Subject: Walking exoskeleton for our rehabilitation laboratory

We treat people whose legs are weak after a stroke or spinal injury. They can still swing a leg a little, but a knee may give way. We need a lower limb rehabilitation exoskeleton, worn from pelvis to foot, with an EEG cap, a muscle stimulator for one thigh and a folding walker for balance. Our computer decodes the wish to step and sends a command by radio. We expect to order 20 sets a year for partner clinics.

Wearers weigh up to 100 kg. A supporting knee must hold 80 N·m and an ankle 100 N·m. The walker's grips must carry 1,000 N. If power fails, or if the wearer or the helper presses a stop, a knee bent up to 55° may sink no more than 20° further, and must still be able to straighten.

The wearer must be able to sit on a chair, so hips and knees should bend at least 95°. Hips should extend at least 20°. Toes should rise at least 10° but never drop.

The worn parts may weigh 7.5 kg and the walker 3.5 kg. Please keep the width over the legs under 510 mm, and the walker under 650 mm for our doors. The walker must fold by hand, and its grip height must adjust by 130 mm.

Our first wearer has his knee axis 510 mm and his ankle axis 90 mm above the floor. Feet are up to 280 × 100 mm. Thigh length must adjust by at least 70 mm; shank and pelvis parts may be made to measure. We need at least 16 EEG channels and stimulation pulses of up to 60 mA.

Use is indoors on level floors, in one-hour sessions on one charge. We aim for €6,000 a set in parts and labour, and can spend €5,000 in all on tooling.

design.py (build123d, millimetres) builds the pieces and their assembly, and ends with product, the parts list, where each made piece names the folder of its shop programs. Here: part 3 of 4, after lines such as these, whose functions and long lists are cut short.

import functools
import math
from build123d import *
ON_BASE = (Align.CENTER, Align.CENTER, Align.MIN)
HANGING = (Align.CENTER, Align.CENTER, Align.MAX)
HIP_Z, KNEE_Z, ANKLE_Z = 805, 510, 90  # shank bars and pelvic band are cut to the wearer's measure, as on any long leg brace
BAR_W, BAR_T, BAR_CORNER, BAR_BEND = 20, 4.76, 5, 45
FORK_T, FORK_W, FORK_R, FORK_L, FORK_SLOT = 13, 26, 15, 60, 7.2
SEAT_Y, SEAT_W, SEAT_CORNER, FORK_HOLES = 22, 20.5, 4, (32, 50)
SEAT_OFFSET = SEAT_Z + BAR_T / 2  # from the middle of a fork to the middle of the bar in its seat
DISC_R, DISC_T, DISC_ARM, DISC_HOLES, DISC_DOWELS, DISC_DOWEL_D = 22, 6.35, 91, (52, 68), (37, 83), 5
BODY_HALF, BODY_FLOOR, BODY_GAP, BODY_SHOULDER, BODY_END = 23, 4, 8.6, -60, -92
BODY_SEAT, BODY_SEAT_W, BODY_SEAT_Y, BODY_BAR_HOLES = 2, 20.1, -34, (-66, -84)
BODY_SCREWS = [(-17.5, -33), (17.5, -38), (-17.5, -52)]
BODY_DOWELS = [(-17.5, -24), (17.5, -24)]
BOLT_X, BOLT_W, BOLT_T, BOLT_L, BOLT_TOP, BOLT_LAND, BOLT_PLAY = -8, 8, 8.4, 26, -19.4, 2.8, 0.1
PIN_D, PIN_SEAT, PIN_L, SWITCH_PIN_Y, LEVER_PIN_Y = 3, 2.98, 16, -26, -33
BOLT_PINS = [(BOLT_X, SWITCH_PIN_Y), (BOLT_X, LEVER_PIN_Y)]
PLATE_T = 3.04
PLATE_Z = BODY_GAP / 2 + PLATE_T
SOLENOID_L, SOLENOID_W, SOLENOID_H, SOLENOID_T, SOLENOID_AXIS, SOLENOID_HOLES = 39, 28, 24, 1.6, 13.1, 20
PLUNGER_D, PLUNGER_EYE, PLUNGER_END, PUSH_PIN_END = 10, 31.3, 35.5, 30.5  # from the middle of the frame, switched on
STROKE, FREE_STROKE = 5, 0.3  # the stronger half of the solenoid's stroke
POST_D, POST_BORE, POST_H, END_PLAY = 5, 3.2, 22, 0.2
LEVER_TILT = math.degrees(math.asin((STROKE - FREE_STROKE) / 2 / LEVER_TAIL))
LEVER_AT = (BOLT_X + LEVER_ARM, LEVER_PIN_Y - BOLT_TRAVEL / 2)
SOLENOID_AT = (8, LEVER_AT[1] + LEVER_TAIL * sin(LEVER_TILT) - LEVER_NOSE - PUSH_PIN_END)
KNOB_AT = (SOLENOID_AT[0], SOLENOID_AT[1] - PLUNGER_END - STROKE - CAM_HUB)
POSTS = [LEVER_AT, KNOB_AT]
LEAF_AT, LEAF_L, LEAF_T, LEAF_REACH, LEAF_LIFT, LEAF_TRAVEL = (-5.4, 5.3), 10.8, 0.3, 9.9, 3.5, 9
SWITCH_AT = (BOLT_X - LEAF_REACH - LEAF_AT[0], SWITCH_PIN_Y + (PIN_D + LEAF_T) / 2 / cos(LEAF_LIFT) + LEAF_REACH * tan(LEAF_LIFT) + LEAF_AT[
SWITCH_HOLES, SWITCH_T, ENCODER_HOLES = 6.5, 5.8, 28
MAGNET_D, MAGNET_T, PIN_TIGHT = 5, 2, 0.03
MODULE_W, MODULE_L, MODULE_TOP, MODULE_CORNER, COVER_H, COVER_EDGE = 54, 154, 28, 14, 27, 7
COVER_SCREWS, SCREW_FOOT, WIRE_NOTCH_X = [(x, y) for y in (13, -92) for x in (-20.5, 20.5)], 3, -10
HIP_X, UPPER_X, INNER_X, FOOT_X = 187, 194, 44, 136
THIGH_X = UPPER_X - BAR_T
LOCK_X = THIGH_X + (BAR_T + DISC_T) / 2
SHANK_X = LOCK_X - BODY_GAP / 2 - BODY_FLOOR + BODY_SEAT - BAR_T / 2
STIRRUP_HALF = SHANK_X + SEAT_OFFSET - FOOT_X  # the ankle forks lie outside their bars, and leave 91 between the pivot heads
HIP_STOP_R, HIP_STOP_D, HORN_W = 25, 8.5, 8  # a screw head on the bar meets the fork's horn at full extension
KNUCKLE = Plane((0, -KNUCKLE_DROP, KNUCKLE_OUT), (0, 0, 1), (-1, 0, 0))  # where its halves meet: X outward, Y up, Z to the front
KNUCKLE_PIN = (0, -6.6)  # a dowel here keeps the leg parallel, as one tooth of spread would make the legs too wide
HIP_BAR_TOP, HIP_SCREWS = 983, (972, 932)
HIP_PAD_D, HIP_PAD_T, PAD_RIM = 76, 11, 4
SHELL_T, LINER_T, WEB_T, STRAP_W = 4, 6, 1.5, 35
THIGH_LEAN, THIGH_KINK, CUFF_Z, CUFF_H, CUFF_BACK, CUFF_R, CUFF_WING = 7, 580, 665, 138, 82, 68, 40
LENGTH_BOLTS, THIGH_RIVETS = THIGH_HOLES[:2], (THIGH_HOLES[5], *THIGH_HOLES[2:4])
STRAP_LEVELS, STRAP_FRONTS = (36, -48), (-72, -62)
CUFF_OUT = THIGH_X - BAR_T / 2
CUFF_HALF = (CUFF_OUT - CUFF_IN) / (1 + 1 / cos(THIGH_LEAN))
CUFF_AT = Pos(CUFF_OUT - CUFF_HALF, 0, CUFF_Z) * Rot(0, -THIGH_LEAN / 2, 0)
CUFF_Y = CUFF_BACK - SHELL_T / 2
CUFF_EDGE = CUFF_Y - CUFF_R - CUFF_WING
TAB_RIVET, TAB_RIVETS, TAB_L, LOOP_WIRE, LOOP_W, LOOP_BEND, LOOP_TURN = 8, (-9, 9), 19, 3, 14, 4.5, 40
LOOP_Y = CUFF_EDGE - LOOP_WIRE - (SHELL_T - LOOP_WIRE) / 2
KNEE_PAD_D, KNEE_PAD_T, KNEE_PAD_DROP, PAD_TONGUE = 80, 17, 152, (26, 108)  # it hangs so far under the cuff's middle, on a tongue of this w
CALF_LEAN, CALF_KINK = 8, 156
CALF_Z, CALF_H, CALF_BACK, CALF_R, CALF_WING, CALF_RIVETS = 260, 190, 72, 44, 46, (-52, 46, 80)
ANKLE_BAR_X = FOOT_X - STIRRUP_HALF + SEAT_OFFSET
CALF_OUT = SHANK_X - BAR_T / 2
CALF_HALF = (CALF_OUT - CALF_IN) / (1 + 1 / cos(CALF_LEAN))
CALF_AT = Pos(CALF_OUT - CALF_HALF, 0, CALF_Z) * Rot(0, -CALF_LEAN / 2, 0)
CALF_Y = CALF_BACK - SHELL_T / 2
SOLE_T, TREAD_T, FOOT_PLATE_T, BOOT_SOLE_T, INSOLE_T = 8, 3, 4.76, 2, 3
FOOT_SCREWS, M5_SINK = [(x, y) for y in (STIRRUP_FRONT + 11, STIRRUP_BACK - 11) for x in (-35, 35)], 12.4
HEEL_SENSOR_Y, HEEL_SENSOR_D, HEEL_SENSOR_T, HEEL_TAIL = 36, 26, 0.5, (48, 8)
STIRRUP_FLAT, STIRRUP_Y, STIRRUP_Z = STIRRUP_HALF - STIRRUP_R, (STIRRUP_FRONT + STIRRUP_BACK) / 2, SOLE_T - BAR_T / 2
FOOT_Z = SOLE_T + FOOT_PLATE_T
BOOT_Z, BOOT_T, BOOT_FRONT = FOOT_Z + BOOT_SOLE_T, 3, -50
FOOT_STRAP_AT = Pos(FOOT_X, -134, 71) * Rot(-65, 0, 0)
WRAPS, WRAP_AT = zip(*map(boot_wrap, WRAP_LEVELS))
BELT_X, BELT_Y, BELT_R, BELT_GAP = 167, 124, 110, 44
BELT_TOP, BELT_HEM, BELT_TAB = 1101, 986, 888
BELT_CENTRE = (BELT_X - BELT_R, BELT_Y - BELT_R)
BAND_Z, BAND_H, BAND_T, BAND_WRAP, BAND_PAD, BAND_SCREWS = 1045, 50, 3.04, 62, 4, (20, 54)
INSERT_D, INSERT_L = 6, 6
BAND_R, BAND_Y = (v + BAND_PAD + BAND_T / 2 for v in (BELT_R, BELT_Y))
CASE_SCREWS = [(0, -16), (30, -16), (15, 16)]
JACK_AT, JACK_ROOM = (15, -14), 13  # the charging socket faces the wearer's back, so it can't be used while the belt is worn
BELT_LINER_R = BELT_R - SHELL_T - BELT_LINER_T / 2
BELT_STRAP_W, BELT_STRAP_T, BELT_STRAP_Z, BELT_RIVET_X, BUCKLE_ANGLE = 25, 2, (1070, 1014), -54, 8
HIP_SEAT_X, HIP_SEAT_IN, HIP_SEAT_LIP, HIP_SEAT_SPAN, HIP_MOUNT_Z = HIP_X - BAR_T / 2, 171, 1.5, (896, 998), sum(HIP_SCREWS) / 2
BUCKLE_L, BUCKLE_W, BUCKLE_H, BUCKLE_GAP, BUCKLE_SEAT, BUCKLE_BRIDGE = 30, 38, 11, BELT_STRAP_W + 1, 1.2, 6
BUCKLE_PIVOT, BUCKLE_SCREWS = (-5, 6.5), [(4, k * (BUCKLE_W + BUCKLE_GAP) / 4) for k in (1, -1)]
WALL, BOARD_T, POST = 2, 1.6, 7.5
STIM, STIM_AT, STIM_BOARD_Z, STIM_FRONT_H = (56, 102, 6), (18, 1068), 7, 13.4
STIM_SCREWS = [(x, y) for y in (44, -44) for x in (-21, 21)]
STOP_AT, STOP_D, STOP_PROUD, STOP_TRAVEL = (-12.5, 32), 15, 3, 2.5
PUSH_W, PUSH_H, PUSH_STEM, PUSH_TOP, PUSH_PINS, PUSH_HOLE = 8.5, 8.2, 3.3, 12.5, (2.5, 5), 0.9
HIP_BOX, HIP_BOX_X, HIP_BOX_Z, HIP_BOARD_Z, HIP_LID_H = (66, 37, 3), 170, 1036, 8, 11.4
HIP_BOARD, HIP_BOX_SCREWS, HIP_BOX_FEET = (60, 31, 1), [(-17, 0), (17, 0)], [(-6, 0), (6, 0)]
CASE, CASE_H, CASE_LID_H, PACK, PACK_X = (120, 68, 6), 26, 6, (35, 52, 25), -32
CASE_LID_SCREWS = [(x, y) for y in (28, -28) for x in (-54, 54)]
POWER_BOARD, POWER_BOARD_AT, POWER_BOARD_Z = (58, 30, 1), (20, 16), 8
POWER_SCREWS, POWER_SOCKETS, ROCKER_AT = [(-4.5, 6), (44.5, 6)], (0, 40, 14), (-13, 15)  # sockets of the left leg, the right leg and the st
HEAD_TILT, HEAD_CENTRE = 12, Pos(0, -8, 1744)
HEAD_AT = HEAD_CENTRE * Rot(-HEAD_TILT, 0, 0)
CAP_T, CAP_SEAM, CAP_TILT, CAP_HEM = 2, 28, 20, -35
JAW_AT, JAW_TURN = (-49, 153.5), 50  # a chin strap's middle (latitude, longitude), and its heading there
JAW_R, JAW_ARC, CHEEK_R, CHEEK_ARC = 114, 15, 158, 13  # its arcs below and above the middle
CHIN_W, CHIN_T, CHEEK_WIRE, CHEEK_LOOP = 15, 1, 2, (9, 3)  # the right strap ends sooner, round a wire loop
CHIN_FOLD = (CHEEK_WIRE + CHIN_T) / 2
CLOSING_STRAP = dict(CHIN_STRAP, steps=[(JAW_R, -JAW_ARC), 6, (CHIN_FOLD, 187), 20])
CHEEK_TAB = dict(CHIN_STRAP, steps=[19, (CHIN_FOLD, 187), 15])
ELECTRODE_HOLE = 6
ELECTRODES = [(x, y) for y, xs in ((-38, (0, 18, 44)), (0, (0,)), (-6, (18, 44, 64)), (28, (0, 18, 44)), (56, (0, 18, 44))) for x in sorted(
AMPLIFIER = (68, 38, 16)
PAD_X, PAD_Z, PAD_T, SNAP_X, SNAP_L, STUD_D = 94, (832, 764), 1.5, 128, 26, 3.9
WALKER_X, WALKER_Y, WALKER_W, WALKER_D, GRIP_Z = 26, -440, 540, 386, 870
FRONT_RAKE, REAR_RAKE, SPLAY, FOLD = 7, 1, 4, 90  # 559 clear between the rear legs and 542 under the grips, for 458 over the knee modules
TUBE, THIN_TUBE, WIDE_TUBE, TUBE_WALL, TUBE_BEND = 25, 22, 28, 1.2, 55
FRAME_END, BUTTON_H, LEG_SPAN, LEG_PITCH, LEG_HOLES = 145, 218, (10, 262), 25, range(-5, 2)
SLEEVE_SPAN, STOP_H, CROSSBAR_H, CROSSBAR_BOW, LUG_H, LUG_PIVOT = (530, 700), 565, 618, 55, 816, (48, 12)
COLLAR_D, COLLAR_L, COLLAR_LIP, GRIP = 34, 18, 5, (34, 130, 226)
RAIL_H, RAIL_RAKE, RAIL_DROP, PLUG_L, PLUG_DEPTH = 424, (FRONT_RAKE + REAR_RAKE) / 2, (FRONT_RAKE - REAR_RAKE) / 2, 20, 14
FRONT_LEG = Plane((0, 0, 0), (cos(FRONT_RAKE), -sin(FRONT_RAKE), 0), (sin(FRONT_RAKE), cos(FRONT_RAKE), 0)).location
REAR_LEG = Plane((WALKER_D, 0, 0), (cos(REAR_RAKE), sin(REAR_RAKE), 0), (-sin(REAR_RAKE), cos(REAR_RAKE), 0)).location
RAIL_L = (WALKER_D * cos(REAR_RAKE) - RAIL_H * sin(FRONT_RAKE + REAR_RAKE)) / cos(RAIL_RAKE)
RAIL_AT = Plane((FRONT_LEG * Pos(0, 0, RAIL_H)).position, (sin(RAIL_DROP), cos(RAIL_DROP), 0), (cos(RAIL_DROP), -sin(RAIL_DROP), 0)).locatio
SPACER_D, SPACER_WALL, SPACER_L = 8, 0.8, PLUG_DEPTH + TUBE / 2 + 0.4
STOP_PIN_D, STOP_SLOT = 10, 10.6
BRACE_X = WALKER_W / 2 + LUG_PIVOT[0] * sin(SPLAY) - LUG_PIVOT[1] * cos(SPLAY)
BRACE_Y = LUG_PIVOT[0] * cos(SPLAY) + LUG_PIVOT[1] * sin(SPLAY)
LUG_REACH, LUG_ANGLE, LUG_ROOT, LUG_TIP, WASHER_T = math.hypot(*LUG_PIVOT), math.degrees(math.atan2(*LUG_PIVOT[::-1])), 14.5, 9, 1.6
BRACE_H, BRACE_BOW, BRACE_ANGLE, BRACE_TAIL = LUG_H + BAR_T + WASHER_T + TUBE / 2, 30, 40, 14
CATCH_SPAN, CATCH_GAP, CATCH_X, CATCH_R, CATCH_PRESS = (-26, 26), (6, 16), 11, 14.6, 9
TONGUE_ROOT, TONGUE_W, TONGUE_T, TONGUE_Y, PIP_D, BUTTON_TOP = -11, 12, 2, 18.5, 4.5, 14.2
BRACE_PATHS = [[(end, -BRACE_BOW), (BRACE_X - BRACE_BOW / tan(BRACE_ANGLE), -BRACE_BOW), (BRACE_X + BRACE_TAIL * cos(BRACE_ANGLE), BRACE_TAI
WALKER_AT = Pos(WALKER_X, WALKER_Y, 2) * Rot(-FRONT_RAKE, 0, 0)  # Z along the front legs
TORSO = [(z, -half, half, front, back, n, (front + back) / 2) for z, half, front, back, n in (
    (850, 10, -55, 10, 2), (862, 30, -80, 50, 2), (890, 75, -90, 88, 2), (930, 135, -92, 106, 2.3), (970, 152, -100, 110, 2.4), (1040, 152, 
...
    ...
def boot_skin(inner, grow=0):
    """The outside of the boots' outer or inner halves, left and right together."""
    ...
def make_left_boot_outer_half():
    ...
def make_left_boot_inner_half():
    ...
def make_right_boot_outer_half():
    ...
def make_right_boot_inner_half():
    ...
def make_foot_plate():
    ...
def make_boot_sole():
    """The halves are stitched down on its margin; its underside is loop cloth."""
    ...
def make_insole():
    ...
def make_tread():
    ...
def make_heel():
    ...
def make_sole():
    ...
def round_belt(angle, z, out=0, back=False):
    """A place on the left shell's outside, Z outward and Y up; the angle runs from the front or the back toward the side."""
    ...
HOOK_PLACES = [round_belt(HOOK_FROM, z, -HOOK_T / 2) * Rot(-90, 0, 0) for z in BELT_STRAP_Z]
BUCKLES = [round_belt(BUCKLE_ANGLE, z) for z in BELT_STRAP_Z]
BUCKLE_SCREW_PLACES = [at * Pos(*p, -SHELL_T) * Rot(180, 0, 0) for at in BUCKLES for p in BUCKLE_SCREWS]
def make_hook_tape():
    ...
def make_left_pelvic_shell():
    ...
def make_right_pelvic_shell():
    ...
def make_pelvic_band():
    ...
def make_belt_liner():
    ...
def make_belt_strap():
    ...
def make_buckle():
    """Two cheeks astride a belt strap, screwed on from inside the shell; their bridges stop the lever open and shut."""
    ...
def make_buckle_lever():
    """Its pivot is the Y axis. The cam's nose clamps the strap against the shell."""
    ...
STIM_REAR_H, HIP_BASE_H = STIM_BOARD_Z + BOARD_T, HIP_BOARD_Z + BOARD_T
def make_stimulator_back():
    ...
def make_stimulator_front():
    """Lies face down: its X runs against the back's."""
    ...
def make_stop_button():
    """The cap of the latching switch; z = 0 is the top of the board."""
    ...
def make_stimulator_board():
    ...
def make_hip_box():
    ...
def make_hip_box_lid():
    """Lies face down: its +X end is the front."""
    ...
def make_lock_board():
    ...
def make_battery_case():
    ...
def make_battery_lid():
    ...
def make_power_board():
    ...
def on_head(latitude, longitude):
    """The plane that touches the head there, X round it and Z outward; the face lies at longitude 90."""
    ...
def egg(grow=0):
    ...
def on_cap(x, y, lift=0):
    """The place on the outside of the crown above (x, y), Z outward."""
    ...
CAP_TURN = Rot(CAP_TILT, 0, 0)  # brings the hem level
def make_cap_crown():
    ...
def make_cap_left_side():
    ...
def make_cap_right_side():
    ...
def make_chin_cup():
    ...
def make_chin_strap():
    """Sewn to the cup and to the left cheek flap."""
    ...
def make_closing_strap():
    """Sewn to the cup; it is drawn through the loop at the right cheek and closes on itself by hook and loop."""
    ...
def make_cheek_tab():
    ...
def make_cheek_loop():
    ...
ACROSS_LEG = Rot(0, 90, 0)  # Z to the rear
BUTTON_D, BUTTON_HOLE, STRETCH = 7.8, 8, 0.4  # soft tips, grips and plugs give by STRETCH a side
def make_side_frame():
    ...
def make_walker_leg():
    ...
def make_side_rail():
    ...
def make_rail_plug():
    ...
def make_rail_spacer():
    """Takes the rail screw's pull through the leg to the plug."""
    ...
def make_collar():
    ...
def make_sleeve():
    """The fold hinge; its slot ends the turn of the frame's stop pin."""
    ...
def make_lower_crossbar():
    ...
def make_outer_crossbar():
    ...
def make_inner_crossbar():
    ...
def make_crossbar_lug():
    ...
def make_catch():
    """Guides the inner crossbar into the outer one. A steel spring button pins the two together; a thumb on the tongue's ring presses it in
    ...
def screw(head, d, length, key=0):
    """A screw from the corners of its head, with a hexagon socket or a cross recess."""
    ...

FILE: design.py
def button_screw(d, length):
    head, high, key = {3: (5.7, 1.65, 2), 4: (7.6, 2.2, 2.5), 5: (9.5, 2.75, 3), 6: (10.5, 3.3, 4)}[d]
    return screw([(d / 2, 0), (head / 2, 0), (head / 2, 0.15 * high), (0.45 * head, 0.42 * high), (0.36 * head, 0.75 * high), (0.24 * head, high)], d, length, key)


def cap_screw(d, length):
    head, key = {1.6: (3, 1.5), 2: (3.8, 1.5), 5: (8.5, 4)}[d]
    return screw([(d / 2, 0), (head / 2, 0), (head / 2, 0.9 * d), (head / 2 - 0.1 * d, d)], d, length, key)


def sunk_screw(d, length):
    return screw([(d / 2, -0.62 * d), (1.12 * d, 0)], d, length, {3: 2, 5: 3}[d])


def make_thumb_screw():
    with BuildPart() as part:
        add(turned([(0, -10), (2, -10), (2.5, -9.5), (2.5, 0), (9.5, 0), (10, 0.5), (10, 3.5), (9.5, 4), (0, 4)]))
        with PolarLocations(10, 30):
            Box(0.8, 0.8, 4, rotation=(0, 0, 45), align=ON_BASE, mode=Mode.SUBTRACT)
    return part.part


def tapping_screw(d, length):
    return screw([(d / 2, 0), (0.95 * d, 0), (0.95 * d, 0.48 * d), (0.63 * d, 0.83 * d)], d, length)


def dowel(d, length):
    return turned([(0, 0), (d / 2 - 0.2, 0), (d / 2, 0.4), (d / 2, length - 0.4), (d / 2 - 0.2, length), (0, length)])


def rivet(grip, d=4):
    head, high = 0.875 * d, 0.6 * d
    with BuildPart() as part:
        with BuildSketch(Plane.XZ):
            with BuildLine():
                Polyline((head, 0), (d / 2, 0), (d / 2, -grip), (head, -grip))
                RadiusArc((head, -grip), (0, -grip - high), 0.94 * d)
                Line((0, -grip - high), (0, high))
                RadiusArc((0, high), (head, 0), 0.94 * d)
            make_face()
        revolve(axis=Axis.Z)
    return part.part


def make_nut():
    with BuildPart() as nut:
        with BuildSketch():
            RegularPolygon(5, 6, major_radius=False)
        extrude(amount=5.2)
        with Locations((0, 0, 5.2)):
            Cone(4.7, 4, 1.8, align=ON_BASE)
        Hole(3)
    return nut.part


def make_thin_nut():
    with BuildPart() as nut:
        with BuildSketch():
            RegularPolygon(4, 6, major_radius=False)
        extrude(amount=2.7)
        Hole(2.5)
    return nut.part


def make_jack():
    return turned([(0, -13), (3.25, -13), (3.25, -8), (4, -8), (4, 0), (5, 0), (5, 2), (2.8, 2), (2.8, -9), (1, -9), (1, 1), (0, 1)])


def make_jack_nut():
    with BuildPart() as nut:
        with BuildSketch():
            RegularPolygon(6.5, 6, major_radius=False)
        extrude(amount=4)
        Hole(4)
    return nut.part


def make_push_switch():
    with BuildPart() as body:
        Box(PUSH_W, PUSH_W, PUSH_H, align=ON_BASE)
        with Locations((0, 0, PUSH_H)):
            Box(PUSH_STEM + 0.2, PUSH_STEM + 0.2, 3, mode=Mode.SUBTRACT)
        with Locations((0, 0, PUSH_H - 0.7)):
            Box(PUSH_STEM + 1.2, PUSH_STEM + 1.2, STOP_TRAVEL + 1.2, align=HANGING, mode=Mode.SUBTRACT)
        with GridLocations(*PUSH_PINS, 3, 2):
            Box(0.6, 0.3, 3.5, align=HANGING)
    return body.part


def make_push_stem():
    with BuildPart() as stem, Locations((0, 0, PUSH_H - 1.75)):
        Box(PUSH_STEM + 1, PUSH_STEM + 1, 1, align=ON_BASE)
        Box(PUSH_STEM, PUSH_STEM, PUSH_TOP - PUSH_H + 1.75, align=ON_BASE)
    return stem.part


ALONG_COIL = Pos(0, 0, SOLENOID_AXIS) * Rot(-90, 0, 0)


def make_solenoid():
    """Open frame with its coil; the base lies on z = 0 and the plunger runs along +Y."""
    with BuildPart() as solenoid:
        Box(SOLENOID_W, SOLENOID_L, SOLENOID_H, align=ON_BASE)
        with Locations((0, 0, SOLENOID_T)):
            Box(SOLENOID_W, SOLENOID_L - 2 * SOLENOID_T, SOLENOID_H, align=ON_BASE, mode=Mode.SUBTRACT)
        with GridLocations(0, SOLENOID_HOLES, 1, 2):
            Hole(1.5)
        with Locations(ALONG_COIL):
            Cylinder(SOLENOID_H - SOLENOID_AXIS - 0.4, SOLENOID_L - SOLENOID_T)
            Cylinder(1.6, SOLENOID_L, mode=Mode.SUBTRACT)
        with Locations(ALONG_COIL * Pos(0, 0, -0.2 * SOLENOID_L)):
            Cylinder(PLUNGER_D / 2 + 0.1, SOLENOID_L, align=ON_BASE, mode=Mode.SUBTRACT)
    return solenoid.part


def make_plunger():
    with BuildPart() as plunger:
        with Locations(ALONG_COIL * Pos(0, 0, -0.2 * SOLENOID_L)):
            Cylinder(PLUNGER_D / 2, 0.2 * SOLENOID_L + PLUNGER_END, align=ON_BASE)
            Cylinder(1.5, PUSH_PIN_END - 0.2 * SOLENOID_L, align=HANGING)
        with Locations((0, PLUNGER_EYE, SOLENOID_AXIS)):
            Cylinder(PIN_D / 2, PLUNGER_D, mode=Mode.SUBTRACT)
            with Locations((0, 1.2)):
                Box(PLUNGER_D, 10, 3, mode=Mode.SUBTRACT)
    return plunger.part


def make_angle_sensor():
    with BuildPart() as sensor:
        with BuildSketch():
            SlotCenterToCenter(ENCODER_HOLES, 7)
        extrude(amount=3)
        Cylinder(10, 9, align=ON_BASE)
        Cylinder(5.5, 1, align=ON_BASE, mode=Mode.SUBTRACT)
        with Locations(*ENCODER_SCREWS):
            Hole(1.1)
    return sensor.part


def make_lock_switch():
    with BuildPart() as switch:
        with Locations((0, 1.75)):
            Box(12.8, 6.5, SWITCH_T)
        with GridLocations(SWITCH_HOLES, 0, 2, 1):
            Hole(1)
        with Locations((0, -3.25)), GridLocations(5.08, 0, 3, 1):
            Box(0.5, 3.5, 1.2)
        with Locations(LEAF_AT):
            Cylinder(0.65, 3.4, mode=Mode.SUBTRACT)
    return switch.part


def make_switch_leaf():
    with BuildPart() as leaf:
        with BuildSketch(), Locations(LEAF_AT):
            Circle(0.6)
            Rectangle(LEAF_L, LEAF_T, rotation=LEAF_LIFT, align=(Align.MIN, Align.CENTER))
        extrude(amount=1.6, both=True)
    return leaf.part


def make_heel_sensor():
    with BuildPart() as sensor:
        Cylinder(HEEL_SENSOR_D / 2, HEEL_SENSOR_T, align=ON_BASE)
        Box(*HEEL_TAIL, HEEL_SENSOR_T, align=(Align.MIN, Align.CENTER, Align.MIN))
        with Locations((HEEL_TAIL[0], 0)):
            Box(5, HEEL_TAIL[1], 6, align=ON_BASE)
    return sensor.part


def make_tie_mount():
    with BuildPart() as mount:
        Box(19, 19, 1.5, align=ON_BASE)
        Box(8, 8, 4.2, align=ON_BASE)
        with Locations((0, 0, 1.5)):
            Box(8, 4, 1.5, align=ON_BASE, mode=Mode.SUBTRACT)
    return mount.part


def block(size, edge):
    with BuildPart() as part:
        Box(*size, align=ON_BASE)
        fillet(part.edges(), edge)
    return part.part


def make_rocker():
    with BuildPart() as switch:
        Box(21, 15, 2, align=ON_BASE)
        Box(19, 12.7, 11, align=HANGING)
        with GridLocations(7, 0, 2, 1):
            Box(0.8, 4.8, 17.1, align=HANGING)
        with BuildSketch(Plane.XZ):
            Polygon((-8.3, 2), (8.3, 2), (8.3, 5.1), (-8.3, 3.1), align=None)
        extrude(amount=5, both=True)
    return switch.part


def make_electrode():
    """A sintered ring electrode in its holder, with a hole for the gel."""
    return turned([(1.2, -CAP_T - 0.3), (3.4, -CAP_T - 0.3), (3.7, 0.2 - CAP_T), (ELECTRODE_HOLE / 2, 0.2 - CAP_T), (ELECTRODE_HOLE / 2, -0.2), (6.5, -0.2), (6.5, 3), (5, 5), (1.2, 5)])


@functools.cache
def thigh_skin(grow=0):
    return skin(THIGH, grow)


def pad(z):
    """A two-lobed hydrogel pad as it lies on the thigh."""
    with BuildPart() as part:
        with BuildSketch(Plane.XZ) as lobes:
            with Locations((PAD_X, z)):
                Circle(27)
            with Locations((SNAP_X + 6, z)):
                Circle(26)
            fillet([v for v in lobes.vertices() if abs(v.Y - z) > 1], 8)
        extrude(amount=100)
        add(thigh_skin(PAD_T), mode=Mode.INTERSECT)
        add(thigh_skin(), mode=Mode.SUBTRACT)
        with Locations(snap_place(z) * Pos(0, 0, 3)):
            Cylinder(STUD_D / 2, 3.5, align=HANGING)
    return part.part


def snap_place(z):
    point, normal = min(thigh_skin(PAD_T).find_intersection_points(Axis((SNAP_X, -200, z), (0, 1, 0))), key=lambda hit: hit[0].Y)
    return Plane(point, Vector(0, 0, 1).cross(normal), normal).location * Pos(0, 0, -0.3) * Rot(0, 0, -30)


def make_pad_snap():
    with BuildPart() as snap:
        Cylinder(7.5, 6, align=ON_BASE)
        fillet(snap.edges().group_by(Axis.Z)[-1], 2)
        with Locations(Pos(4, 0, 3) * Rot(0, 90, 0)):
            Cone(2.8, 1.4, SNAP_L - 4, align=ON_BASE)
        Cylinder(STUD_D / 2, 3.2, align=ON_BASE, mode=Mode.SUBTRACT)
    return snap.part


def spring_button(tube, reach):
    """A V-spring along -Z inside a tube, with its button toward -X."""
    r = tube / 2 - TUBE_WALL - 0.5
    with BuildPart() as button:
        with BuildSketch(Plane.XZ):
            Polygon((-r, 5), (-r, -5), (0, -45), (r, -5), (r, 0), (r - 0.6, 0), (r - 0.6, -5), (0, -42.5), (0.6 - r, -5), (0.6 - r, 5), align=None)
        extrude(amount=3, both=True)
        with Locations(Pos(0.6 - r, 0) * Rot(0, -90, 0)):
            Cylinder(BUTTON_D / 2, reach - r + 0.6, align=ON_BASE)
        fillet(button.edges().sort_by(Axis.X)[0], 1.5)
    return button.part


def make_tip():
    bore, floor = WIDE_TUBE / 2 - STRETCH, LEG_SPAN[0]
    return turned([(0, -2), (4, -1.5), (17, 0.3), (19, 3), (19, 14), (17.5, 20), (17, 52), (bore, 52), (bore, floor), (0, floor)])


def make_grip():
    d, length, _ = GRIP
    return turned([(TUBE / 2 - STRETCH, -length / 2), (d / 2 - 2, -length / 2), (d / 2, 3 - length / 2), (d / 2, length / 2 - 3), (d / 2 - 2, length / 2), (TUBE / 2 - STRETCH, length / 2)])


def tube_plug(d):
    ribs = d / 2 - TUBE_WALL + STRETCH
    return turned([(0, -7), (ribs - 1, -7), (ribs, -6), (ribs, 0), (d / 2, 0), (d / 2 - 1.5, 1.5), (0, 2)])


@functools.cache
def torso_skin():
    return skin(TORSO, bumps=MUSCLES, count=56, around=48)


def capsule(radius, length):
    with BuildPart() as part:
        Cylinder(radius, length, align=ON_BASE)
        fillet(part.edges().filter_by(GeomType.CIRCLE), 0.8 * radius)
    return part.part


def hip_drum(play=0):
    """All of the left leg that turns with the thigh: what lies under the hip axis, and a drum round it."""
    with BuildPart() as drum:
        with BuildSketch(Plane.YZ.offset(CROTCH_HALF - play)), Locations((0, HIP_Z)):
            Circle(HIP_DRUM + play)
            Rectangle(3 * HIP_DRUM, HIP_Z / 2, align=(Align.CENTER, Align.MAX))
        extrude(amount=170)
    return drum.part


def make_torso():
    socket = hip_drum(1)
    hip = thigh_skin() - socket
    with BuildPart() as torso:
        add(torso_skin())
        add([socket, socket.mirror(Plane.YZ)], mode=Mode.SUBTRACT)
        add([hip, hip.mirror(Plane.YZ)])
        add(HEAD_AT * egg())
        add([skin(RIGHT_ARM, count=44, around=16), skin(LEFT_ARM, around=16)])
        add(ELBOW * skin(FOREARM, count=28, around=16))
        for start, end, radius in FINGERS:
            length = math.dist(start, end)
            add(Plane(start, z_dir=Vector(end) - Vector(start)) * capsule(radius, length))
    return torso.part

def knee_hollow():
    with BuildPart() as wedge:
        with BuildSketch(Plane.YZ):
            Polygon((0, KNEE_Z), (90, KNEE_Z - 100), (90, KNEE_Z + 100), align=None)
        extrude(amount=200)
    return wedge.part


@functools.cache
def make_dummy_thigh():
    with BuildPart() as thigh:
        add(thigh_skin())
        add(knee_hollow(), mode=Mode.SUBTRACT)
        add(hip_drum(), mode=Mode.INTERSECT)
        with Locations((KNEE_BALL[0], 0, KNEE_Z)):
            Sphere(KNEE_BALL[1])
    return thigh.part


@functools.cache
def make_dummy_shank():
    with BuildPart() as shank:
        add(skin(SHANK))
        add(knee_hollow(), mode=Mode.SUBTRACT)
        with Locations((KNEE_BALL[0], 0, KNEE_Z)):
            Sphere(KNEE_BALL[1] + 2, mode=Mode.SUBTRACT)
        with Locations((FOOT_X, 0, ANKLE_Z)):
            Sphere(ANKLE_BALL)
    return shank.part


def make_dummy_foot():
    with BuildPart() as foot:
        add(boot_skin(False, -BOOT_T - 0.5))
        with BuildSketch(Plane.YZ):
            Polygon((-220, BOOT_Z + INSOLE_T), (80, BOOT_Z + INSOLE_T), (80, 60), (0, ANKLE_Z - 8), (-80, 140), (-220, 140), align=None)
        extrude(amount=60, both=True, mode=Mode.INTERSECT)
        with Locations((0, 0, ANKLE_Z)):
            Sphere(ANKLE_BALL + 0.5, mode=Mode.SUBTRACT)
    return foot.part


# ======== Places
OVER, FLIP = Rot(0, 180, 0), Rot(180, 0, 0)


def beside_leg(x, z):
    """X to the rear, Y up, Z toward +x."""
    return Plane((x, 0, z), (0, 1, 0), (1, 0, 0)).location


def across(at, flip="x"):
    """The same place on the right side, for a piece that is symmetric along its own axis flip."""
    plane, other = Plane(at), lambda v, axis="": Vector(-v.X, v.Y, v.Z) * (-1 if axis == flip else 1)
    return Plane(other(plane.origin), other(plane.x_dir, "x"), other(plane.z_dir, "z")).location


def pair(piece, *places, flip="x"):
    """Copies at these places on the left side, then on the right."""
    return copies(piece, *places, *(across(at, flip) for at in places))


def copies(piece, *places):
    return [at * piece for at in places]


HIP, INNER_KNEE, LOCK = beside_leg(HIP_X, HIP_Z), beside_leg(INNER_X, KNEE_Z) * OVER, beside_leg(LOCK_X, KNEE_Z)
ANKLES = [beside_leg(FOOT_X + STIRRUP_HALF, ANKLE_Z) * OVER, beside_leg(FOOT_X - STIRRUP_HALF, ANKLE_Z)]
PIVOTS = [HIP * OVER, INNER_KNEE, *ANKLES]
PLATE = LOCK * Pos(0, 0, PLATE_Z)
SOLENOID, SWITCH = PLATE * Pos(*SOLENOID_AT) * Rot(0, 0, 180), PLATE * Pos(*SWITCH_AT, SWITCH_T / 2) * FLIP
KNUCKLE_AT = HIP * KNUCKLE.location
LENGTH_PLACES = [beside_leg(UPPER_X + BAR_T / 2, CUFF_Z + z) for z in LENGTH_BOLTS]
UP_THE_LEG = Plane((0, 0, 0), (0, 0, 1), (0, -1, 0)).location
INNER_SHANK_AT = Pos(ANKLE_BAR_X, 0, ANKLE_Z + SEAT_Y) * UP_THE_LEG
WINGS = {k: CUFF_AT * Rot(0, k * THIGH_LEAN / 2, 0) * Pos(k * (CUFF_HALF - SHELL_T / 2), 0) for k in (1, -1)}
CALF_WINGS = {k: CALF_AT * Rot(0, k * CALF_LEAN / 2, 0) * Pos(k * (CALF_HALF - SHELL_T / 2), 0) for k in (1, -1)}
SHELL_RIVETS = [wing * Pos(k * (SHELL_T / 2 + BAR_T), 0, z) * Rot(0, k * 90, 0) for wings, levels in ((WINGS, THIGH_RIVETS), (CALF_WINGS, CALF_RIVETS)) for k, wing in wings.items() for z in levels]
KNEE_PADS = [wing * beside_leg(-k * (SHELL_T / 2 + LINER_T + PAD_RIM / 2), -KNEE_PAD_DROP) for k, wing in WINGS.items()]
STRAP_ENDS = [(k, wing * Pos(0, 0, z)) for z in STRAP_LEVELS for k, wing in WINGS.items()]
STIMULATOR = Plane((STIM_AT[0], -BELT_Y - BELT_STRAP_T, STIM_AT[1]), (1, 0, 0), (0, -1, 0)).location
STOP = STIMULATOR * Pos(*STOP_AT, STIM_REAR_H)
HIP_BOX_AT = beside_leg(HIP_BOX_X, HIP_BOX_Z)
BATTERY = Plane((0, BAND_Y + BAND_T / 2, BAND_Z), (-1, 0, 0), (0, 1, 0)).location
ROCKER = BATTERY * Plane((CASE[0] / 2, *ROCKER_AT), (0, 1, 0), (1, 0, 0)).location
MOUNT_Z, ROOF_X = (COVER_H - COVER_EDGE) / 2, 3.5
TIE_MOUNTS = [PLATE * Pos(-MODULE_W / 2, -66, MOUNT_Z) * Rot(0, -90, 0), beside_leg(HIP_X + BAR_T / 2, HIP_MOUNT_Z), PLATE * Pos(ROOF_X, MODULE_TOP, MOUNT_Z) * Rot(-90, 0, 90)]
CAP_AT = HEAD_AT * CAP_TURN.inverse()
# A chin strap starts on the cup, X toward the ear and Y outward; its first arc has its centre on the Z axis of JAW
JAW = HEAD_AT * on_head(*JAW_AT).location * Rot(0, 0, JAW_TURN) * Pos(0, 0, CAP_T + CHIN_T / 2 - JAW_R) * Rot(90, 0, 0)
CHIN_STRAP_AT = JAW * Rot(0, 0, JAW_ARC) * Pos(0, JAW_R)
CHEEK_LOOP_AT = JAW * Pos(CLOSING_STRAP["steps"][1], JAW_R + CHIN_FOLD) * Rot(0, 0, -3)
CHEEK_TAB_AT = CHEEK_LOOP_AT * Pos(CHEEK_LOOP[0], 0) * Rot(0, 0, -6.5) * Pos(CHEEK_TAB["steps"][0], -CHIN_FOLD) * OVER
FLAPS = [at * Pos(BUCKLE_PIVOT[0], 0, BUCKLE_PIVOT[1]) for at in BUCKLES]
AMPLIFIER_AT = HEAD_AT * on_cap(0, 97.8, -0.6)
SNAPS = [snap_place(z) for z in PAD_Z] if __name__ == "__main__" else []
FRONT_LEGS = {k: WALKER_AT * Pos(k * WALKER_W / 2, 0) * Rot(0, 0, 90 - k * SPLAY) for k in (1, -1)}
FRAMES = [leg * FRONT_LEG.inverse() for leg in FRONT_LEGS.values()]
WALKER_LEGS = [frame * leg for frame in FRAMES for leg in (FRONT_LEG, REAR_LEG)]
RAIL_ENDS = [frame * RAIL_AT * way * Pos(0, 0, RAIL_L / 2) for frame in FRAMES for way in (FLIP, Rot())]
BRACE = WALKER_AT * Pos(0, BRACE_Y, BRACE_H)
BRACE_PIVOTS = [(BRACE * Pos(k * BRACE_X, 0), d / 2) for k, d in ((1, TUBE), (-1, THIN_TUBE))]
BRACE_END = Pos(*BRACE_PATHS[0][-1]) * Rot(0, 0, BRACE_ANGLE) * Plane.YZ.location
CATCH_AT = BRACE * Pos(0, -BRACE_BOW) * Plane.YZ.location

if __name__ == "__main__":
    fork = make_fork()
    assembly = Compound(children=[
        Pos(0, 0, BELT_HEM) * make_left_pelvic_shell(),  # Left pelvic shell-1
        Pos(0, 0, BELT_HEM) * make_right_pelvic_shell(),  # Right pelvic shell-1
        Pos(0, BAND_Y, BAND_Z) * make_pelvic_band(),  # Pelvic band-1
        *pair(ring(INSERT_D, 5, -INSERT_L, 0), *(round_belt(a, BAND_Z, BAND_PAD - 0.05, back=True) for a in BAND_SCREWS)),  # Band insert
        *pair(make_thumb_screw(), *(round_belt(a, BAND_Z, BAND_PAD + BAND_T, back=True) for a in BAND_SCREWS)),  # Band screw
        Pos(0, BELT_CENTRE[1] + BELT_LINER_R) * make_belt_liner(),  # Belt liner-1
        *copies(make_belt_strap(), *(Pos(-BELT_CENTRE[0] - 8, -BELT_Y - BELT_STRAP_T / 2, z) for z in BELT_STRAP_Z)),  # Belt strap
        *copies(rivet(BELT_STRAP_T + SHELL_T), *(Pos(BELT_RIVET_X, -BELT_Y - BELT_STRAP_T, z) * Rot(90, 0, 0) for z in BELT_STRAP_Z)),  # Strap rivet
        *copies(make_hook_tape(), *HOOK_PLACES),  # Hook tape
        *copies(make_buckle(), *BUCKLES),  # Buckle
        *copies(make_buckle_lever(), *FLAPS),  # Buckle lever
        *copies(rivet(BUCKLE_W, PIN_D), *(at * Pos(0, BUCKLE_W / 2) * Rot(-90, 0, 0) for at in FLAPS)),  # Buckle pin
        *copies(tapping_screw(2.9, 9.5), *BUCKLE_SCREW_PLACES),  # Buckle screw
        STIMULATOR * make_stimulator_back(),  # Stimulator back-1
        STIMULATOR * Pos(0, 0, STIM_REAR_H + STIM_FRONT_H) * OVER * make_stimulator_front(),  # Stimulator front-1
        STIMULATOR * Pos(0, 0, STIM_BOARD_Z) * make_stimulator_board(),  # Stimulator board-1
        STOP * make_push_switch(),  # Push switch-1
        STOP * make_push_stem(),  # Push stem-1
        STOP * make_stop_button(),  # Stop button-1
        *copies(tapping_screw(2.2, 9.5), *(STIMULATOR * Pos(*p, STIM_BOARD_Z - WALL) * FLIP for p in STIM_SCREWS),
                *(BATTERY * Pos(*p, CASE_H + WALL) for p in CASE_LID_SCREWS)),  # Case screw
        *copies(tapping_screw(2.2, 6.5), *(BATTERY * Pos(*p, POWER_BOARD_Z + BOARD_T) for p in POWER_SCREWS)),  # Board screw
        BATTERY * make_battery_case(),  # Battery case-1
        BATTERY * Pos(0, 0, CASE_H + CASE_LID_H) * OVER * make_battery_lid(),  # Battery lid-1
        BATTERY * Pos(PACK_X, 0, WALL) * block(PACK, 3),  # Battery pack-1
        BATTERY * Pos(*POWER_BOARD_AT, POWER_BOARD_Z) * make_power_board(),  # Power board-1
        ROCKER * make_rocker(),  # Stop switch-1
        BATTERY * Pos(*JACK_AT) * FLIP * make_jack(),  # Charging socket-1
        BATTERY * Pos(*JACK_AT, WALL) * make_jack_nut(),  # Socket nut-1
        *copies(button_screw(3, 6), *(BATTERY * Pos(*p, SCREW_FOOT) for p in CASE_SCREWS)),  # Battery case screw
        *pair(make_hip_box(), HIP_BOX_AT, flip="y"),  # Hip box
        *pair(make_hip_box_lid(), HIP_BOX_AT * Pos(0, 0, HIP_BASE_H + HIP_LID_H) * OVER, flip="y"),  # Hip box lid
        *pair(make_lock_board(), HIP_BOX_AT * Pos(0, 0, HIP_BOARD_Z), flip="y"),  # Lock board
        *pair(tapping_screw(2.9, 9.5), *(HIP_BOX_AT * Pos(*p, SCREW_FOOT) for p in HIP_BOX_FEET)),  # Hip box screw
        *pair(tapping_screw(2.2, 9.5), *(HIP_BOX_AT * Pos(*p, HIP_BASE_H + WALL) for p in HIP_BOX_SCREWS)),  # Hip lid screw
        *pair(make_hip_bar(), HIP),  # Hip bar
        HIP * make_left_hip_fork(),  # Left hip fork-1
        across(HIP) * make_right_hip_fork(),  # Right hip fork-1
        *pair(cap_screw(5, 8), HIP * Pos(0, HIP_STOP_R, BAR_T / 2)),  # Hip stop screw
        *pair(make_thin_nut(), HIP * Pos(0, HIP_STOP_R, -BAR_T / 2) * FLIP),  # Hip stop nut
        *pair(dowel(PIN_D, 16), KNUCKLE_AT * Pos(*KNUCKLE_PIN, -6.5)),  # Knuckle dowel
        *pair(button_screw(6, 20), KNUCKLE_AT * Pos(0, 0, BAR_W / 2)),  # Knuckle screw
        *pair(make_hip_pad(), HIP * OVER * Pos(0, 0, FORK_T / 2)),  # Hip pad
        *pair(fork, INNER_KNEE),  # Knee fork
        *pair(fork, *ANKLES),  # Ankle fork
        *pair(make_pivot_bolt(), *(at * Pos(0, 0, FORK_T / 2) * FLIP for at in PIVOTS[:2])),  # Pivot bolt
        *pair(make_ankle_pivot(), *(at * Pos(0, 0, FORK_T / 2) * FLIP for at in ANKLES)),  # Ankle pivot
        *pair(button_screw(5, 10), *(at * FLIP * Pos(0, 0, FORK_T / 2) for at in PIVOTS)),  # Pivot screw
        *pair(make_bush(), *(at * way * Pos(0, 0, -BAR_T / 2) for at in PIVOTS for way in (Rot(), FLIP)), *(LOCK * way * Pos(0, 0, BODY_GAP / 2) for way in (FLIP, Rot()))),  # Bush
        *pair(make_pivot_bolt(), *(beside_leg(HIP_SEAT_IN, z) for z in HIP_SCREWS)),  # Hip bolt
        *pair(button_screw(5, 16), *(beside_leg(HIP_X + BAR_T / 2, z) for z in HIP_SCREWS)),  # Hip screw
        *pair(button_screw(5, 12), *(at * Pos(0, y, FORK_T / 2) for at in PIVOTS[1:] for y in FORK_HOLES),
              *(beside_leg(CALF_OUT, KNEE_Z + y) * FLIP for y in BODY_BAR_HOLES)),  # Bar screw
        KNUCKLE_AT * make_left_upper_thigh_bar(),  # Left upper thigh bar-1
        across(KNUCKLE_AT, "z") * make_right_upper_thigh_bar(),  # Right upper thigh bar-1
        *pair(make_lower_thigh_bar(), beside_leg(THIGH_X, KNEE_Z)),  # Lower thigh bar
        *pair(make_pivot_bolt(), *(at * Pos(0, 0, -2 * BAR_T - SHELL_T) for at in LENGTH_PLACES)),  # Length bolt
        *pair(ring(15, 5.3, 0, 1), *LENGTH_PLACES),  # Length washer
        *pair(button_screw(5, 12), *(at * Pos(0, 0, 1) for at in LENGTH_PLACES)),  # Length screw
        *pair(make_inner_thigh_bar(), Pos(INNER_X - SEAT_OFFSET, 0, KNEE_Z + SEAT_Y) * UP_THE_LEG, flip="z"),  # Inner thigh bar
        *pair(make_thigh_shell(), CUFF_AT * Pos(0, CUFF_Y)),  # Thigh shell
        *pair(make_thigh_liner(), CUFF_AT * Pos(0, CUFF_Y - (SHELL_T + LINER_T) / 2)),  # Thigh liner
        *pair(rivet(SHELL_T + BAR_T), *SHELL_RIVETS),  # Shell rivet
        *pair(make_upper_thigh_strap(), CUFF_AT * Pos(0, STRAP_FRONTS[0])),  # Upper thigh strap
        *pair(make_lower_thigh_strap(), CUFF_AT * Pos(0, STRAP_FRONTS[1])),  # Lower thigh strap
        *pair(make_loop_tab(), *(at * Pos(-(SHELL_T + WEB_T) / 2, CUFF_EDGE - LOOP_WIRE + TAB_L) * Rot(0, 0, -90) for k, at in STRAP_ENDS), flip="z"),  # Loop tab
        *pair(make_strap_loop(), *(at * Pos(0, LOOP_Y) * Rot(0, 0, -90 - k * LOOP_TURN) * Rot(90, 0, 0) for k, at in STRAP_ENDS), flip="z"),  # Strap loop
        *pair(rivet(SHELL_T + 2 * WEB_T), *(at * Pos(k * (SHELL_T / 2 + WEB_T), CUFF_EDGE + TAB_RIVET, v) * Rot(0, k * 90, 0) for v in TAB_RIVETS for k, at in STRAP_ENDS)),  # Tab rivet
        *pair(make_knee_pad(), *KNEE_PADS),  # Knee pad
        *pair(make_lock_disc(), LOCK, flip="z"),  # Lock disc
        *pair(button_screw(5, 10), *(beside_leg(CUFF_OUT, KNEE_Z + y) * FLIP for y in DISC_HOLES)),  # Disc screw
        *pair(dowel(DISC_DOWEL_D, 10), *(beside_leg(CUFF_OUT, KNEE_Z + y) for y in DISC_DOWELS)),  # Disc dowel
        *pair(make_knee_pin(), LOCK),  # Knee pin
        *pair(dowel(MAGNET_D, MAGNET_T), PLATE * Pos(0, 0, -MAGNET_T)),  # Magnet
        LOCK * make_left_lock_body(),  # Left lock body-1
        across(LOCK, "z") * make_right_lock_body(),  # Right lock body-1
        PLATE * Pos(0, 0, -PLATE_T) * make_left_lock_plate(),  # Left lock plate-1
        across(PLATE * Pos(0, 0, -PLATE_T), "z") * make_right_lock_plate(),  # Right lock plate-1
        *pair(dowel(4, 10), *(PLATE * Pos(*p, -10) for p in BODY_DOWELS)),  # Plate dowel
        *pair(button_screw(4, 12), *(PLATE * Pos(*p) for p in BODY_SCREWS)),  # Plate screw
        *pair(make_lock_bolt(), LOCK, flip="z"),  # Lock bolt
        *pair(dowel(PIN_D, PIN_L), *(LOCK * Pos(*p, -4) for p in BOLT_PINS)),  # Bolt pin
        *pair(make_lock_spring(), LOCK * Pos(BOLT_X, BOLT_TOP - BOLT_L) * Rot(90, 0, 0)),  # Lock spring
        *pair(make_lever_post(), *(PLATE * Pos(*p) for p in POSTS)),  # Lever post
        *pair(ring(7, 3.2, 0, 0.5), *(PLATE * Pos(*p, POST_H) for p in POSTS)),  # Post washer
        *pair(button_screw(3, 25), *(PLATE * Pos(*p, POST_H + 0.5) for p in POSTS)),  # Post screw
        *pair(make_lever(), PLATE * Pos(*LEVER_AT, POST_H / 2) * Rot(0, 0, -LEVER_TILT), flip="z"),  # Lever
        *pair(make_release_knob(), PLATE * Pos(*KNOB_AT), flip="y"),  # Release knob
        *pair(make_knob_spring(), PLATE * Pos(*KNOB_AT), flip="y"),  # Knob spring
        *pair(make_solenoid(), SOLENOID),  # Solenoid
        *pair(make_plunger(), SOLENOID * Pos(0, STROKE)),  # Plunger
        *pair(sunk_screw(3, 5), *(PLATE * Pos(*p, 0.04 - PLATE_T) * FLIP for p in SOLENOID_SCREWS)),  # Solenoid screw
        *pair(make_lock_switch(), SWITCH, flip="z"),  # Lock switch
        *pair(make_switch_leaf(), SWITCH, flip="z"),  # Switch leaf
        *pair(cap_screw(1.6, 8), *(PLATE * Pos(*p, SWITCH_T) for p in SWITCH_SCREWS)),  # Switch screw
        *pair(make_angle_sensor(), PLATE),  # Angle sensor
        *pair(cap_screw(2, 6), *(PLATE * Pos(*p, 3) for p in ENCODER_SCREWS)),  # Sensor screw
        PLATE * make_left_knee_cover(),  # Left knee cover-1
        across(PLATE, "z") * make_right_knee_cover(),  # Right knee cover-1
        *pair(button_screw(3, 6), *(PLATE * Pos(*p, SCREW_FOOT) for p in COVER_SCREWS)),  # Cover screw
        *pair(make_tie_mount(), *TIE_MOUNTS),  # Tie mount
        *pair(make_outer_shank_bar(), beside_leg(SHANK_X, KNEE_Z)),  # Outer shank bar
        INNER_SHANK_AT * make_left_inner_shank_bar(),  # Left inner shank bar-1
        across(INNER_SHANK_AT, "z") * make_right_inner_shank_bar(),  # Right inner shank bar-1
        *pair(make_calf_shell(), CALF_AT * Pos(0, CALF_Y)),  # Calf shell
        *pair(make_upper_boot_strap(), WRAP_AT[0]),  # Upper boot strap
        *pair(make_middle_boot_strap(), WRAP_AT[1]),  # Middle boot strap
        *pair(make_lower_boot_strap(), WRAP_AT[2]),  # Lower boot strap
        *pair(rivet(WEB_T + SHELL_T), *(at * Pos(0, WEB_T / 2) * Rot(-90, 0, 0) for at in WRAP_AT[:2])),  # Boot rivet
        *pair(make_boot_loop(), *(at * Pos(-LOOP_W / 2, BOOT_FRONT - CALF_BACK - (3 * WEB_T + LOOP_WIRE) / 2) * Rot(90, 0, 0) for at in WRAP_AT), flip="z"),  # Boot loop
        Pos(FOOT_X, 0) * make_left_boot_outer_half(),  # Left boot outer half-1
        Pos(FOOT_X, 0) * make_left_boot_inner_half(),  # Left boot inner half-1
        Pos(-FOOT_X, 0) * make_right_boot_outer_half(),  # Right boot outer half-1
        Pos(-FOOT_X, 0) * make_right_boot_inner_half(),  # Right boot inner half-1
        *pair(make_foot_strap(), FOOT_STRAP_AT),  # Foot strap
        *pair(make_boot_sole(), Pos(FOOT_X, 0, FOOT_Z)),  # Boot sole
        *pair(make_insole(), Pos(FOOT_X, 0, BOOT_Z)),  # Insole
        *pair(make_stirrup(), Pos(FOOT_X, 0, STIRRUP_Z) * Rot(90, 0, 0)),  # Stirrup
        *pair(make_foot_plate(), Pos(FOOT_X, 0, SOLE_T)),  # Foot plate
        *pair(sunk_screw(5, 8), *(Pos(FOOT_X + x, y, SOLE_T - BAR_T + M5_SINK / 2 - 5.6) * FLIP for x, y in FOOT_SCREWS)),  # Foot screw
        *pair(make_heel(), Pos(FOOT_X, 0)),  # Heel
        *pair(make_sole(), Pos(FOOT_X, 0)),  # Sole
        *pair(make_tread(), Pos(FOOT_X, STIRRUP_Y, SOLE_T - BAR_T - TREAD_T)),  # Tread
        *pair(make_heel_sensor(), Pos(FOOT_X, HEEL_SENSOR_Y, FOOT_Z), flip="y"),  # Heel sensor
        CAP_AT * make_cap_crown(),  # Cap crown-1
        CAP_AT * make_cap_left_side(),  # Cap left side-1
        CAP_AT * make_cap_right_side(),  # Cap right side-1
        CHIN_STRAP_AT * make_chin_strap(),  # Chin strap-1
        across(CHIN_STRAP_AT, "z") * make_closing_strap(),  # Closing strap-1
        across(CHEEK_LOOP_AT, "z") * Rot(90, 0, 0) * make_cheek_loop(),  # Cheek loop-1
        across(CHEEK_TAB_AT, "z") * make_cheek_tab(),  # Cheek tab-1
        HEAD_CENTRE * make_chin_cup(),  # Chin cup-1
        *copies(make_electrode(), *(HEAD_AT * on_cap(*p) for p in ELECTRODES)),  # Electrode
        AMPLIFIER_AT * block(AMPLIFIER, 4),  # Amplifier-1
        Location() * pad(PAD_Z[0]),  # Upper pad-1
        Location() * pad(PAD_Z[1]),  # Lower pad-1
        *copies(make_pad_snap(), *SNAPS),  # Pad snap
        *copies(make_side_frame(), *FRAMES),  # Side frame
        *copies(make_grip(), *(frame * Pos(GRIP[2], GRIP_Z) * Rot(0, 90, 0) for frame in FRAMES)),  # Grip
        *copies(make_side_rail(), *(frame * RAIL_AT for frame in FRAMES)),  # Side rail
        *copies(make_rail_plug(), *(at * Pos(0, 0, -PLUG_DEPTH) * FLIP for at in RAIL_ENDS)),  # Rail plug
        *copies(make_rail_spacer(), *(at * Pos(0, 0, -PLUG_DEPTH) for at in RAIL_ENDS)),  # Rail spacer
        *copies(button_screw(6, 40), *(at * Pos(0, 0, SPACER_L - PLUG_DEPTH) for at in RAIL_ENDS)),  # Rail screw
        *copies(make_walker_leg(), *WALKER_LEGS),  # Walker leg
        *copies(spring_button(TUBE, WIDE_TUBE / 2 + 3), *(at * Pos(0, 0, BUTTON_H) * FLIP for at in WALKER_LEGS)),  # Leg button
        *copies(make_tip(), *WALKER_LEGS),  # Tip
        *copies(make_collar(), *(at * Pos(0, 0, LEG_SPAN[1]) * FLIP for at in WALKER_LEGS),
                *(at * Pos(0, 0, z) * way for at in FRONT_LEGS.values() for z, way in zip(SLEEVE_SPAN, (Rot(), FLIP)))),  # Collar
        *copies(make_sleeve(), *(at * Pos(0, 0, STOP_H) * Rot(0, 0, k * FOLD / 2 - 90) for k, at in FRONT_LEGS.items())),  # Sleeve
        *copies(dowel(STOP_PIN_D, 28), *(at * Pos(-11.5, 0, STOP_H) * ACROSS_LEG for at in FRONT_LEGS.values())),  # Stop pin
        WALKER_AT * Pos(0, 0, CROSSBAR_H) * make_lower_crossbar(),  # Lower crossbar-1
        *copies(make_crossbar_lug(), *(at * Pos(0, 0, LUG_H + (k < 0) * (TUBE - THIN_TUBE) / 2) * Rot(0, 0, k * LUG_ANGLE) for k, at in FRONT_LEGS.items())),  # Crossbar lug
        BRACE * make_outer_crossbar(),  # Outer crossbar-1
        BRACE * OVER * make_inner_crossbar(),  # Inner crossbar-1
        BRACE * BRACE_END * tube_plug(TUBE),  # Large plug-1
        BRACE * OVER * BRACE_END * tube_plug(THIN_TUBE),  # Small plug-1
        CATCH_AT * make_catch(),  # Catch-1
        CATCH_AT * Pos(0, 0, CATCH_X) * Rot(0, 0, -90) * spring_button(THIN_TUBE, BUTTON_TOP),  # Catch button-1
        *copies(button_screw(6, 40), *(at * Pos(0, 0, -r - WASHER_T - BAR_T) * FLIP for at, r in BRACE_PIVOTS)),  # Crossbar screw
        *copies(ring(12, 6.4, 0, WASHER_T), *(at * Pos(0, 0, -r - WASHER_T) for at, r in BRACE_PIVOTS)),  # Crossbar washer

        *copies(make_nut(), *(at * Pos(0, 0, r + 0.2) for at, r in BRACE_PIVOTS)),  # Crossbar nut
        Location() * make_torso(),  # Mannequin torso-1
        Location() * make_dummy_thigh(),  # Mannequin left thigh-1
        Location() * mirrored(make_dummy_thigh(), Plane.YZ),  # Mannequin right thigh-1
        Location() * make_dummy_shank(),  # Mannequin left shank-1
        Location() * mirrored(make_dummy_shank(), Plane.YZ),  # Mannequin right shank-1
        *pair(make_dummy_foot(), Pos(FOOT_X, 0)),  # Mannequin foot
    ])

    def made(material, finish, *names, folder=None):
        return {name: {"folder": folder or name.lower().replace(" ", "_"), "material": material, "finish": finish} for name in names}

    def standard(size, *names, **more):
        return {name: {"bought": size, "finish": "stainless steel", **more} for name in names}

    def unit(sold_as, material, finish, grams, **more):
        return {"bought": sold_as, "material": material, "finish": finish, "grams": grams, **more}

    def xyz(at, *point):
        return [round(v, 2) for v in (at * Pos(*point or (0, 0, 0))).position]

    def way(at, *vector):
        return [round(v, 5) for v in (at * Pos(*vector)).position - at.position]

    def some(name, *numbers):
        return [f"{name}-{n}" for n in numbers]

    def put(what, direction=None, travel=40, **more):
        return {"put": what if isinstance(what, list) else [what], **({"from": direction, "travel": travel} if direction else {}), **more}

    def aside(name, steps, direction=None, travel=40):
        return [{"group": name, "steps": steps}, put("@" + name, direction, travel)]

    UP, DOWN, FRONT, REAR = [0, 0, 1], [0, 0, -1], [0, -1, 0], [0, 1, 0]
    COIL = "pull or push solenoid 12 V, 12 W, frame 39 x 28 x 24, stroke 10, without spring"
    MICROSWITCH = "microswitch with lever, 13 x 6, 3 A"
    PUSH = "PCB latching push switch 8.5 x 8.5, self-locking"
    DUMMY = "jointed display mannequin 1850 mm, coated soft foam"
    DUMMY_GRAMS = {"torso": 7400, "left thigh": 1100, "right thigh": 1100, "left shank": 800, "right shank": 800, "foot": 400}
    pieces = {
        **made("PA12", "#1c1e20 plastic", "Left pelvic shell", "Right pelvic shell", "Buckle", "Buckle lever", "Battery case", "Battery lid", "Hip box", "Hip box lid", "Left knee cover", "Right knee cover",
               "Release knob"),
        **made("PA12", "white plastic", "Stimulator back", "Stimulator front"),
        **made("PA12", "#2c4468 plastic", "Stop button"),
        **made("PA12", "#9a9c9a plastic", "Catch"),
        **made("FR4", "green plastic", "Stimulator board", "Lock board", "Power board"),
        **made("PP", "black plastic", "Thigh shell", "Calf shell"),
        **made("foam", "black foam", "Belt liner", "Thigh liner", "Knee pad", "Hip pad", "Insole"),
        **made("fabric", "black fabric", "Belt strap", "Hook tape", "Upper thigh strap", "Lower thigh strap", "Loop tab", "Upper boot strap", "Middle boot strap", "Lower boot strap",
               "Left boot outer half", "Left boot inner half", "Right boot outer half", "Right boot inner half", "Boot sole", "Foot strap",
               "Cap crown", "Cap left side", "Cap right side", "Chin strap", "Closing strap", "Cheek tab", "Chin cup"),
        **made("rubber", "black rubber", "Heel", "Sole", "Tread"),
        **made("aluminium 7075-T6", "black anodised aluminium", "Ankle fork", folder="fork"),
        **made("aluminium 7075-T6", "aluminium", "Knee fork", folder="fork"),
        **made("aluminium 7075-T6", "aluminium", "Hip bar", "Left hip fork", "Right hip fork", "Left upper thigh bar", "Right upper thigh bar", "Lower thigh bar", "Outer shank bar",
               "Left lock body", "Right lock body"),
        **made("aluminium 7075-T6", "black anodised aluminium", "Left lock plate", "Right lock plate", "Foot plate"),
        **made("aluminium 6061-T6", "aluminium", "Inner thigh bar", "Left inner shank bar", "Right inner shank bar", "Crossbar lug", "Rail plug"),
        **made("aluminium 5052-H32", "black anodised aluminium", "Pelvic band", "Stirrup"),
        **made("aluminium 6063-T6", "aluminium", "Side frame", "Side rail", "Walker leg", "Outer crossbar", "Inner crossbar"),
        **made("mild steel S235", "#8c8a78 paint", "Sleeve", "Lower crossbar"),
        **made("alloy steel 42CrMo4", "steel", "Lock disc", "Lock bolt"),
        **made("stainless steel 303", "stainless steel", "Knee pin"),
        **made("stainless steel 17-4 PH H1025", "stainless steel", "Ankle pivot"),
        **made("stainless steel 303", "stainless steel", "Pivot bolt", "Hip bolt", "Length bolt", folder="pivot_bolt"),
        **made("stainless steel 304", "stainless steel", "Lock spring", "Strap loop", "Boot loop", "Cheek loop", "Rail spacer"),
        **made("phosphor bronze", "bronze", "Bush", "Lever post"),
        **made("acetal (POM)", "white plastic", "Lever"),
        **made("HDPE", "#9a9c9a plastic", "Collar"),
        **standard("RIVET 4x6", "Strap rivet", finish="blackened steel"), **standard("RIVET 4x5.5", "Boot rivet", finish="blackened steel"),
        **standard("RIVET 4x7", "Tab rivet"), **standard("RIVET 4x8.76", "Shell rivet"), **standard("INSERT M5x6", "Band insert", finish="brass"),
        **standard("TAPPING 2.2x9.5", "Case screw", "Hip lid screw"), **standard("TAPPING 2.2x6.5", "Board screw"), **standard("TAPPING 2.9x9.5", "Hip box screw", "Buckle screw"),
        **standard("RIVET 3x38", "Buckle pin", finish="blackened steel"),
        # Every screw that a key turns is set with medium threadlocker
        **standard("ISO7380 M3x6", "Battery case screw", "Cover screw"),
        **standard("ISO7380 M5x10", "Pivot screw", "Disc screw"), **standard("ISO7380 M5x12", "Bar screw", "Length screw"), **standard("ISO7380 M5x16", "Hip screw"),
        **standard("ISO7380 M6x20", "Knuckle screw"), **standard("ISO4035 M5", "Hip stop nut"),
        **standard("ISO7380 M4x12", "Plate screw"), **standard("ISO7380 M3x25", "Post screw"), **standard("ISO7380 M6x40", "Rail screw", "Crossbar screw"),
        **standard("ISO4762 M5x8", "Hip stop screw"), **standard("ISO4762 M1.6x8", "Switch screw"), **standard("ISO4762 M2x6", "Sensor screw"), **standard("ISO10642 M3x5", "Solenoid screw"),
        **standard("ISO2338 3x16", "Knuckle dowel"), **standard("ISO2338 4x10", "Plate dowel"), **standard("ISO2338 5x10", "Disc dowel"), **standard("ISO2338 10x28", "Stop pin"),
        **standard("ISO10642 M5x8", "Foot screw"), **standard("ISO7089 M3", "Post washer"),
        **standard("JACK 5.5x2.1", "Charging socket"), **standard("ISO4035 M8x1", "Socket nut"),
        **standard("ISO7040 M6", "Crossbar nut"), **standard("NYLON M6", "Crossbar washer", finish="white plastic"),
        **standard("MAGNET 5x2", "Magnet"),  # magnetised across its diameter
        "Bolt pin": unit("hardened dowel pin 3 m6 x 16, steel, ISO 8734", "hardened steel, 60 HRC", "ground steel", 0.89),
        "Band screw": unit("knurled thumb screw M5 x 10, low, head 20 x 4", "stainless steel 303", "stainless steel", 10.8,
                           threads=[{"male": True, "d": 5, "pitch": 0.8, "from": [0, 0, 0], "to": [0, 0, -10]}]),
        "Knob spring": unit("torsion spring, wire 0.6, outside 9.4, 4 coils, legs along its axis, 10 N mm at rest and 25 N mm after 80 degrees, one left-wound and one right-wound a set",
                            "stainless spring steel 302", "stainless steel", 0.26, flexible=True),
        "Length washer": unit("large or penny washer ISO7093 M5, 15 x 1, zinc steel", "mild steel", "zinc steel", 1.21),
        "Solenoid": unit(COIL, "steel", "zinc steel", 95, threads=[{"male": False, "d": 3, "pitch": 0.5, "from": [0, y, 0], "to": [0, y, SOLENOID_T]} for y in (-SOLENOID_HOLES / 2, SOLENOID_HOLES / 2)]),
        "Plunger": unit(COIL, "steel", "steel", 27),
        "Lock switch": unit(MICROSWITCH, "pbt", "black plastic", 0.8),
        "Switch leaf": unit(MICROSWITCH, "stainless spring steel 301", "stainless steel", 0.1),
        "Angle sensor": unit("magnetic angle encoder 3.3 V, analogue output, flange housing 20 mm", "pbt", "blue plastic", 5),
        "Heel sensor": unit("self-adhesive force sensing resistor 26 mm, 0.5 thick, with leads", "PET", "dark grey plastic", 1.2),
        "Push switch": unit(PUSH, "pa66", "black plastic", 0.97),
        "Push stem": unit(PUSH, "pom", "white plastic", 0.13),
        "Battery pack": unit("lithium polymer pack 4S 603450, 14.8 V, 1100 mAh, with protection and balancing board and thermistor", "foil", "blue plastic", 95),
        "Stop switch": {"bought": "SWITCH rocker", "finish": "red plastic"},
        "Tie mount": unit("self-adhesive cable tie mount 19 x 19", "PA6", "white plastic", 0.8),
        "Electrode": unit("sintered Ag/AgCl EEG electrode in snap holder, with lead", "PC", "#3a3c40 plastic", 1.2),
        "Amplifier": unit("wireless EEG amplifier, 21 channels, 24 bit, with its own 3.7 V supply", "ABS", "dark grey plastic", 40),
        "Upper pad": unit("self-adhesive hydrogel stimulation pad with 3.9 mm stud, proximal", "silicone", "#d6d2ce plastic", 6),
        "Lower pad": unit("self-adhesive hydrogel stimulation pad with 3.9 mm stud, distal", "silicone", "#d6d2ce plastic", 6),
        "Pad snap": unit("overmoulded snap for a 3.9 mm electrode stud", "TPE", "#e8e2d0 plastic", 1.5),
        "Grip": unit("foam grip 25 x 34 x 130", "foam", "#3c3c3a rubber", 12),
        "Tip": unit("rubber ferrule for 28 mm tube", "rubber", "#77787a rubber", 30),
        "Large plug": unit("ribbed end plug for 25 mm tube", "TPE", "#9a9c9a plastic", 2),
        "Small plug": unit("ribbed end plug for 22 mm tube", "TPE", "#9a9c9a plastic", 1.6),
        "Leg button": unit("spring button 8 mm for 25 mm tube", "spring steel", "brass", 4, flexible=True),
        "Catch button": unit("spring button 8 mm for 22 mm tube, low head", "spring steel", "zinc steel", 4, flexible=True),
        **{f"Mannequin {limb}": unit(DUMMY, "foam", "#e6e3df plastic", grams, prop=True) for limb, grams in DUMMY_GRAMS.items()},
    }
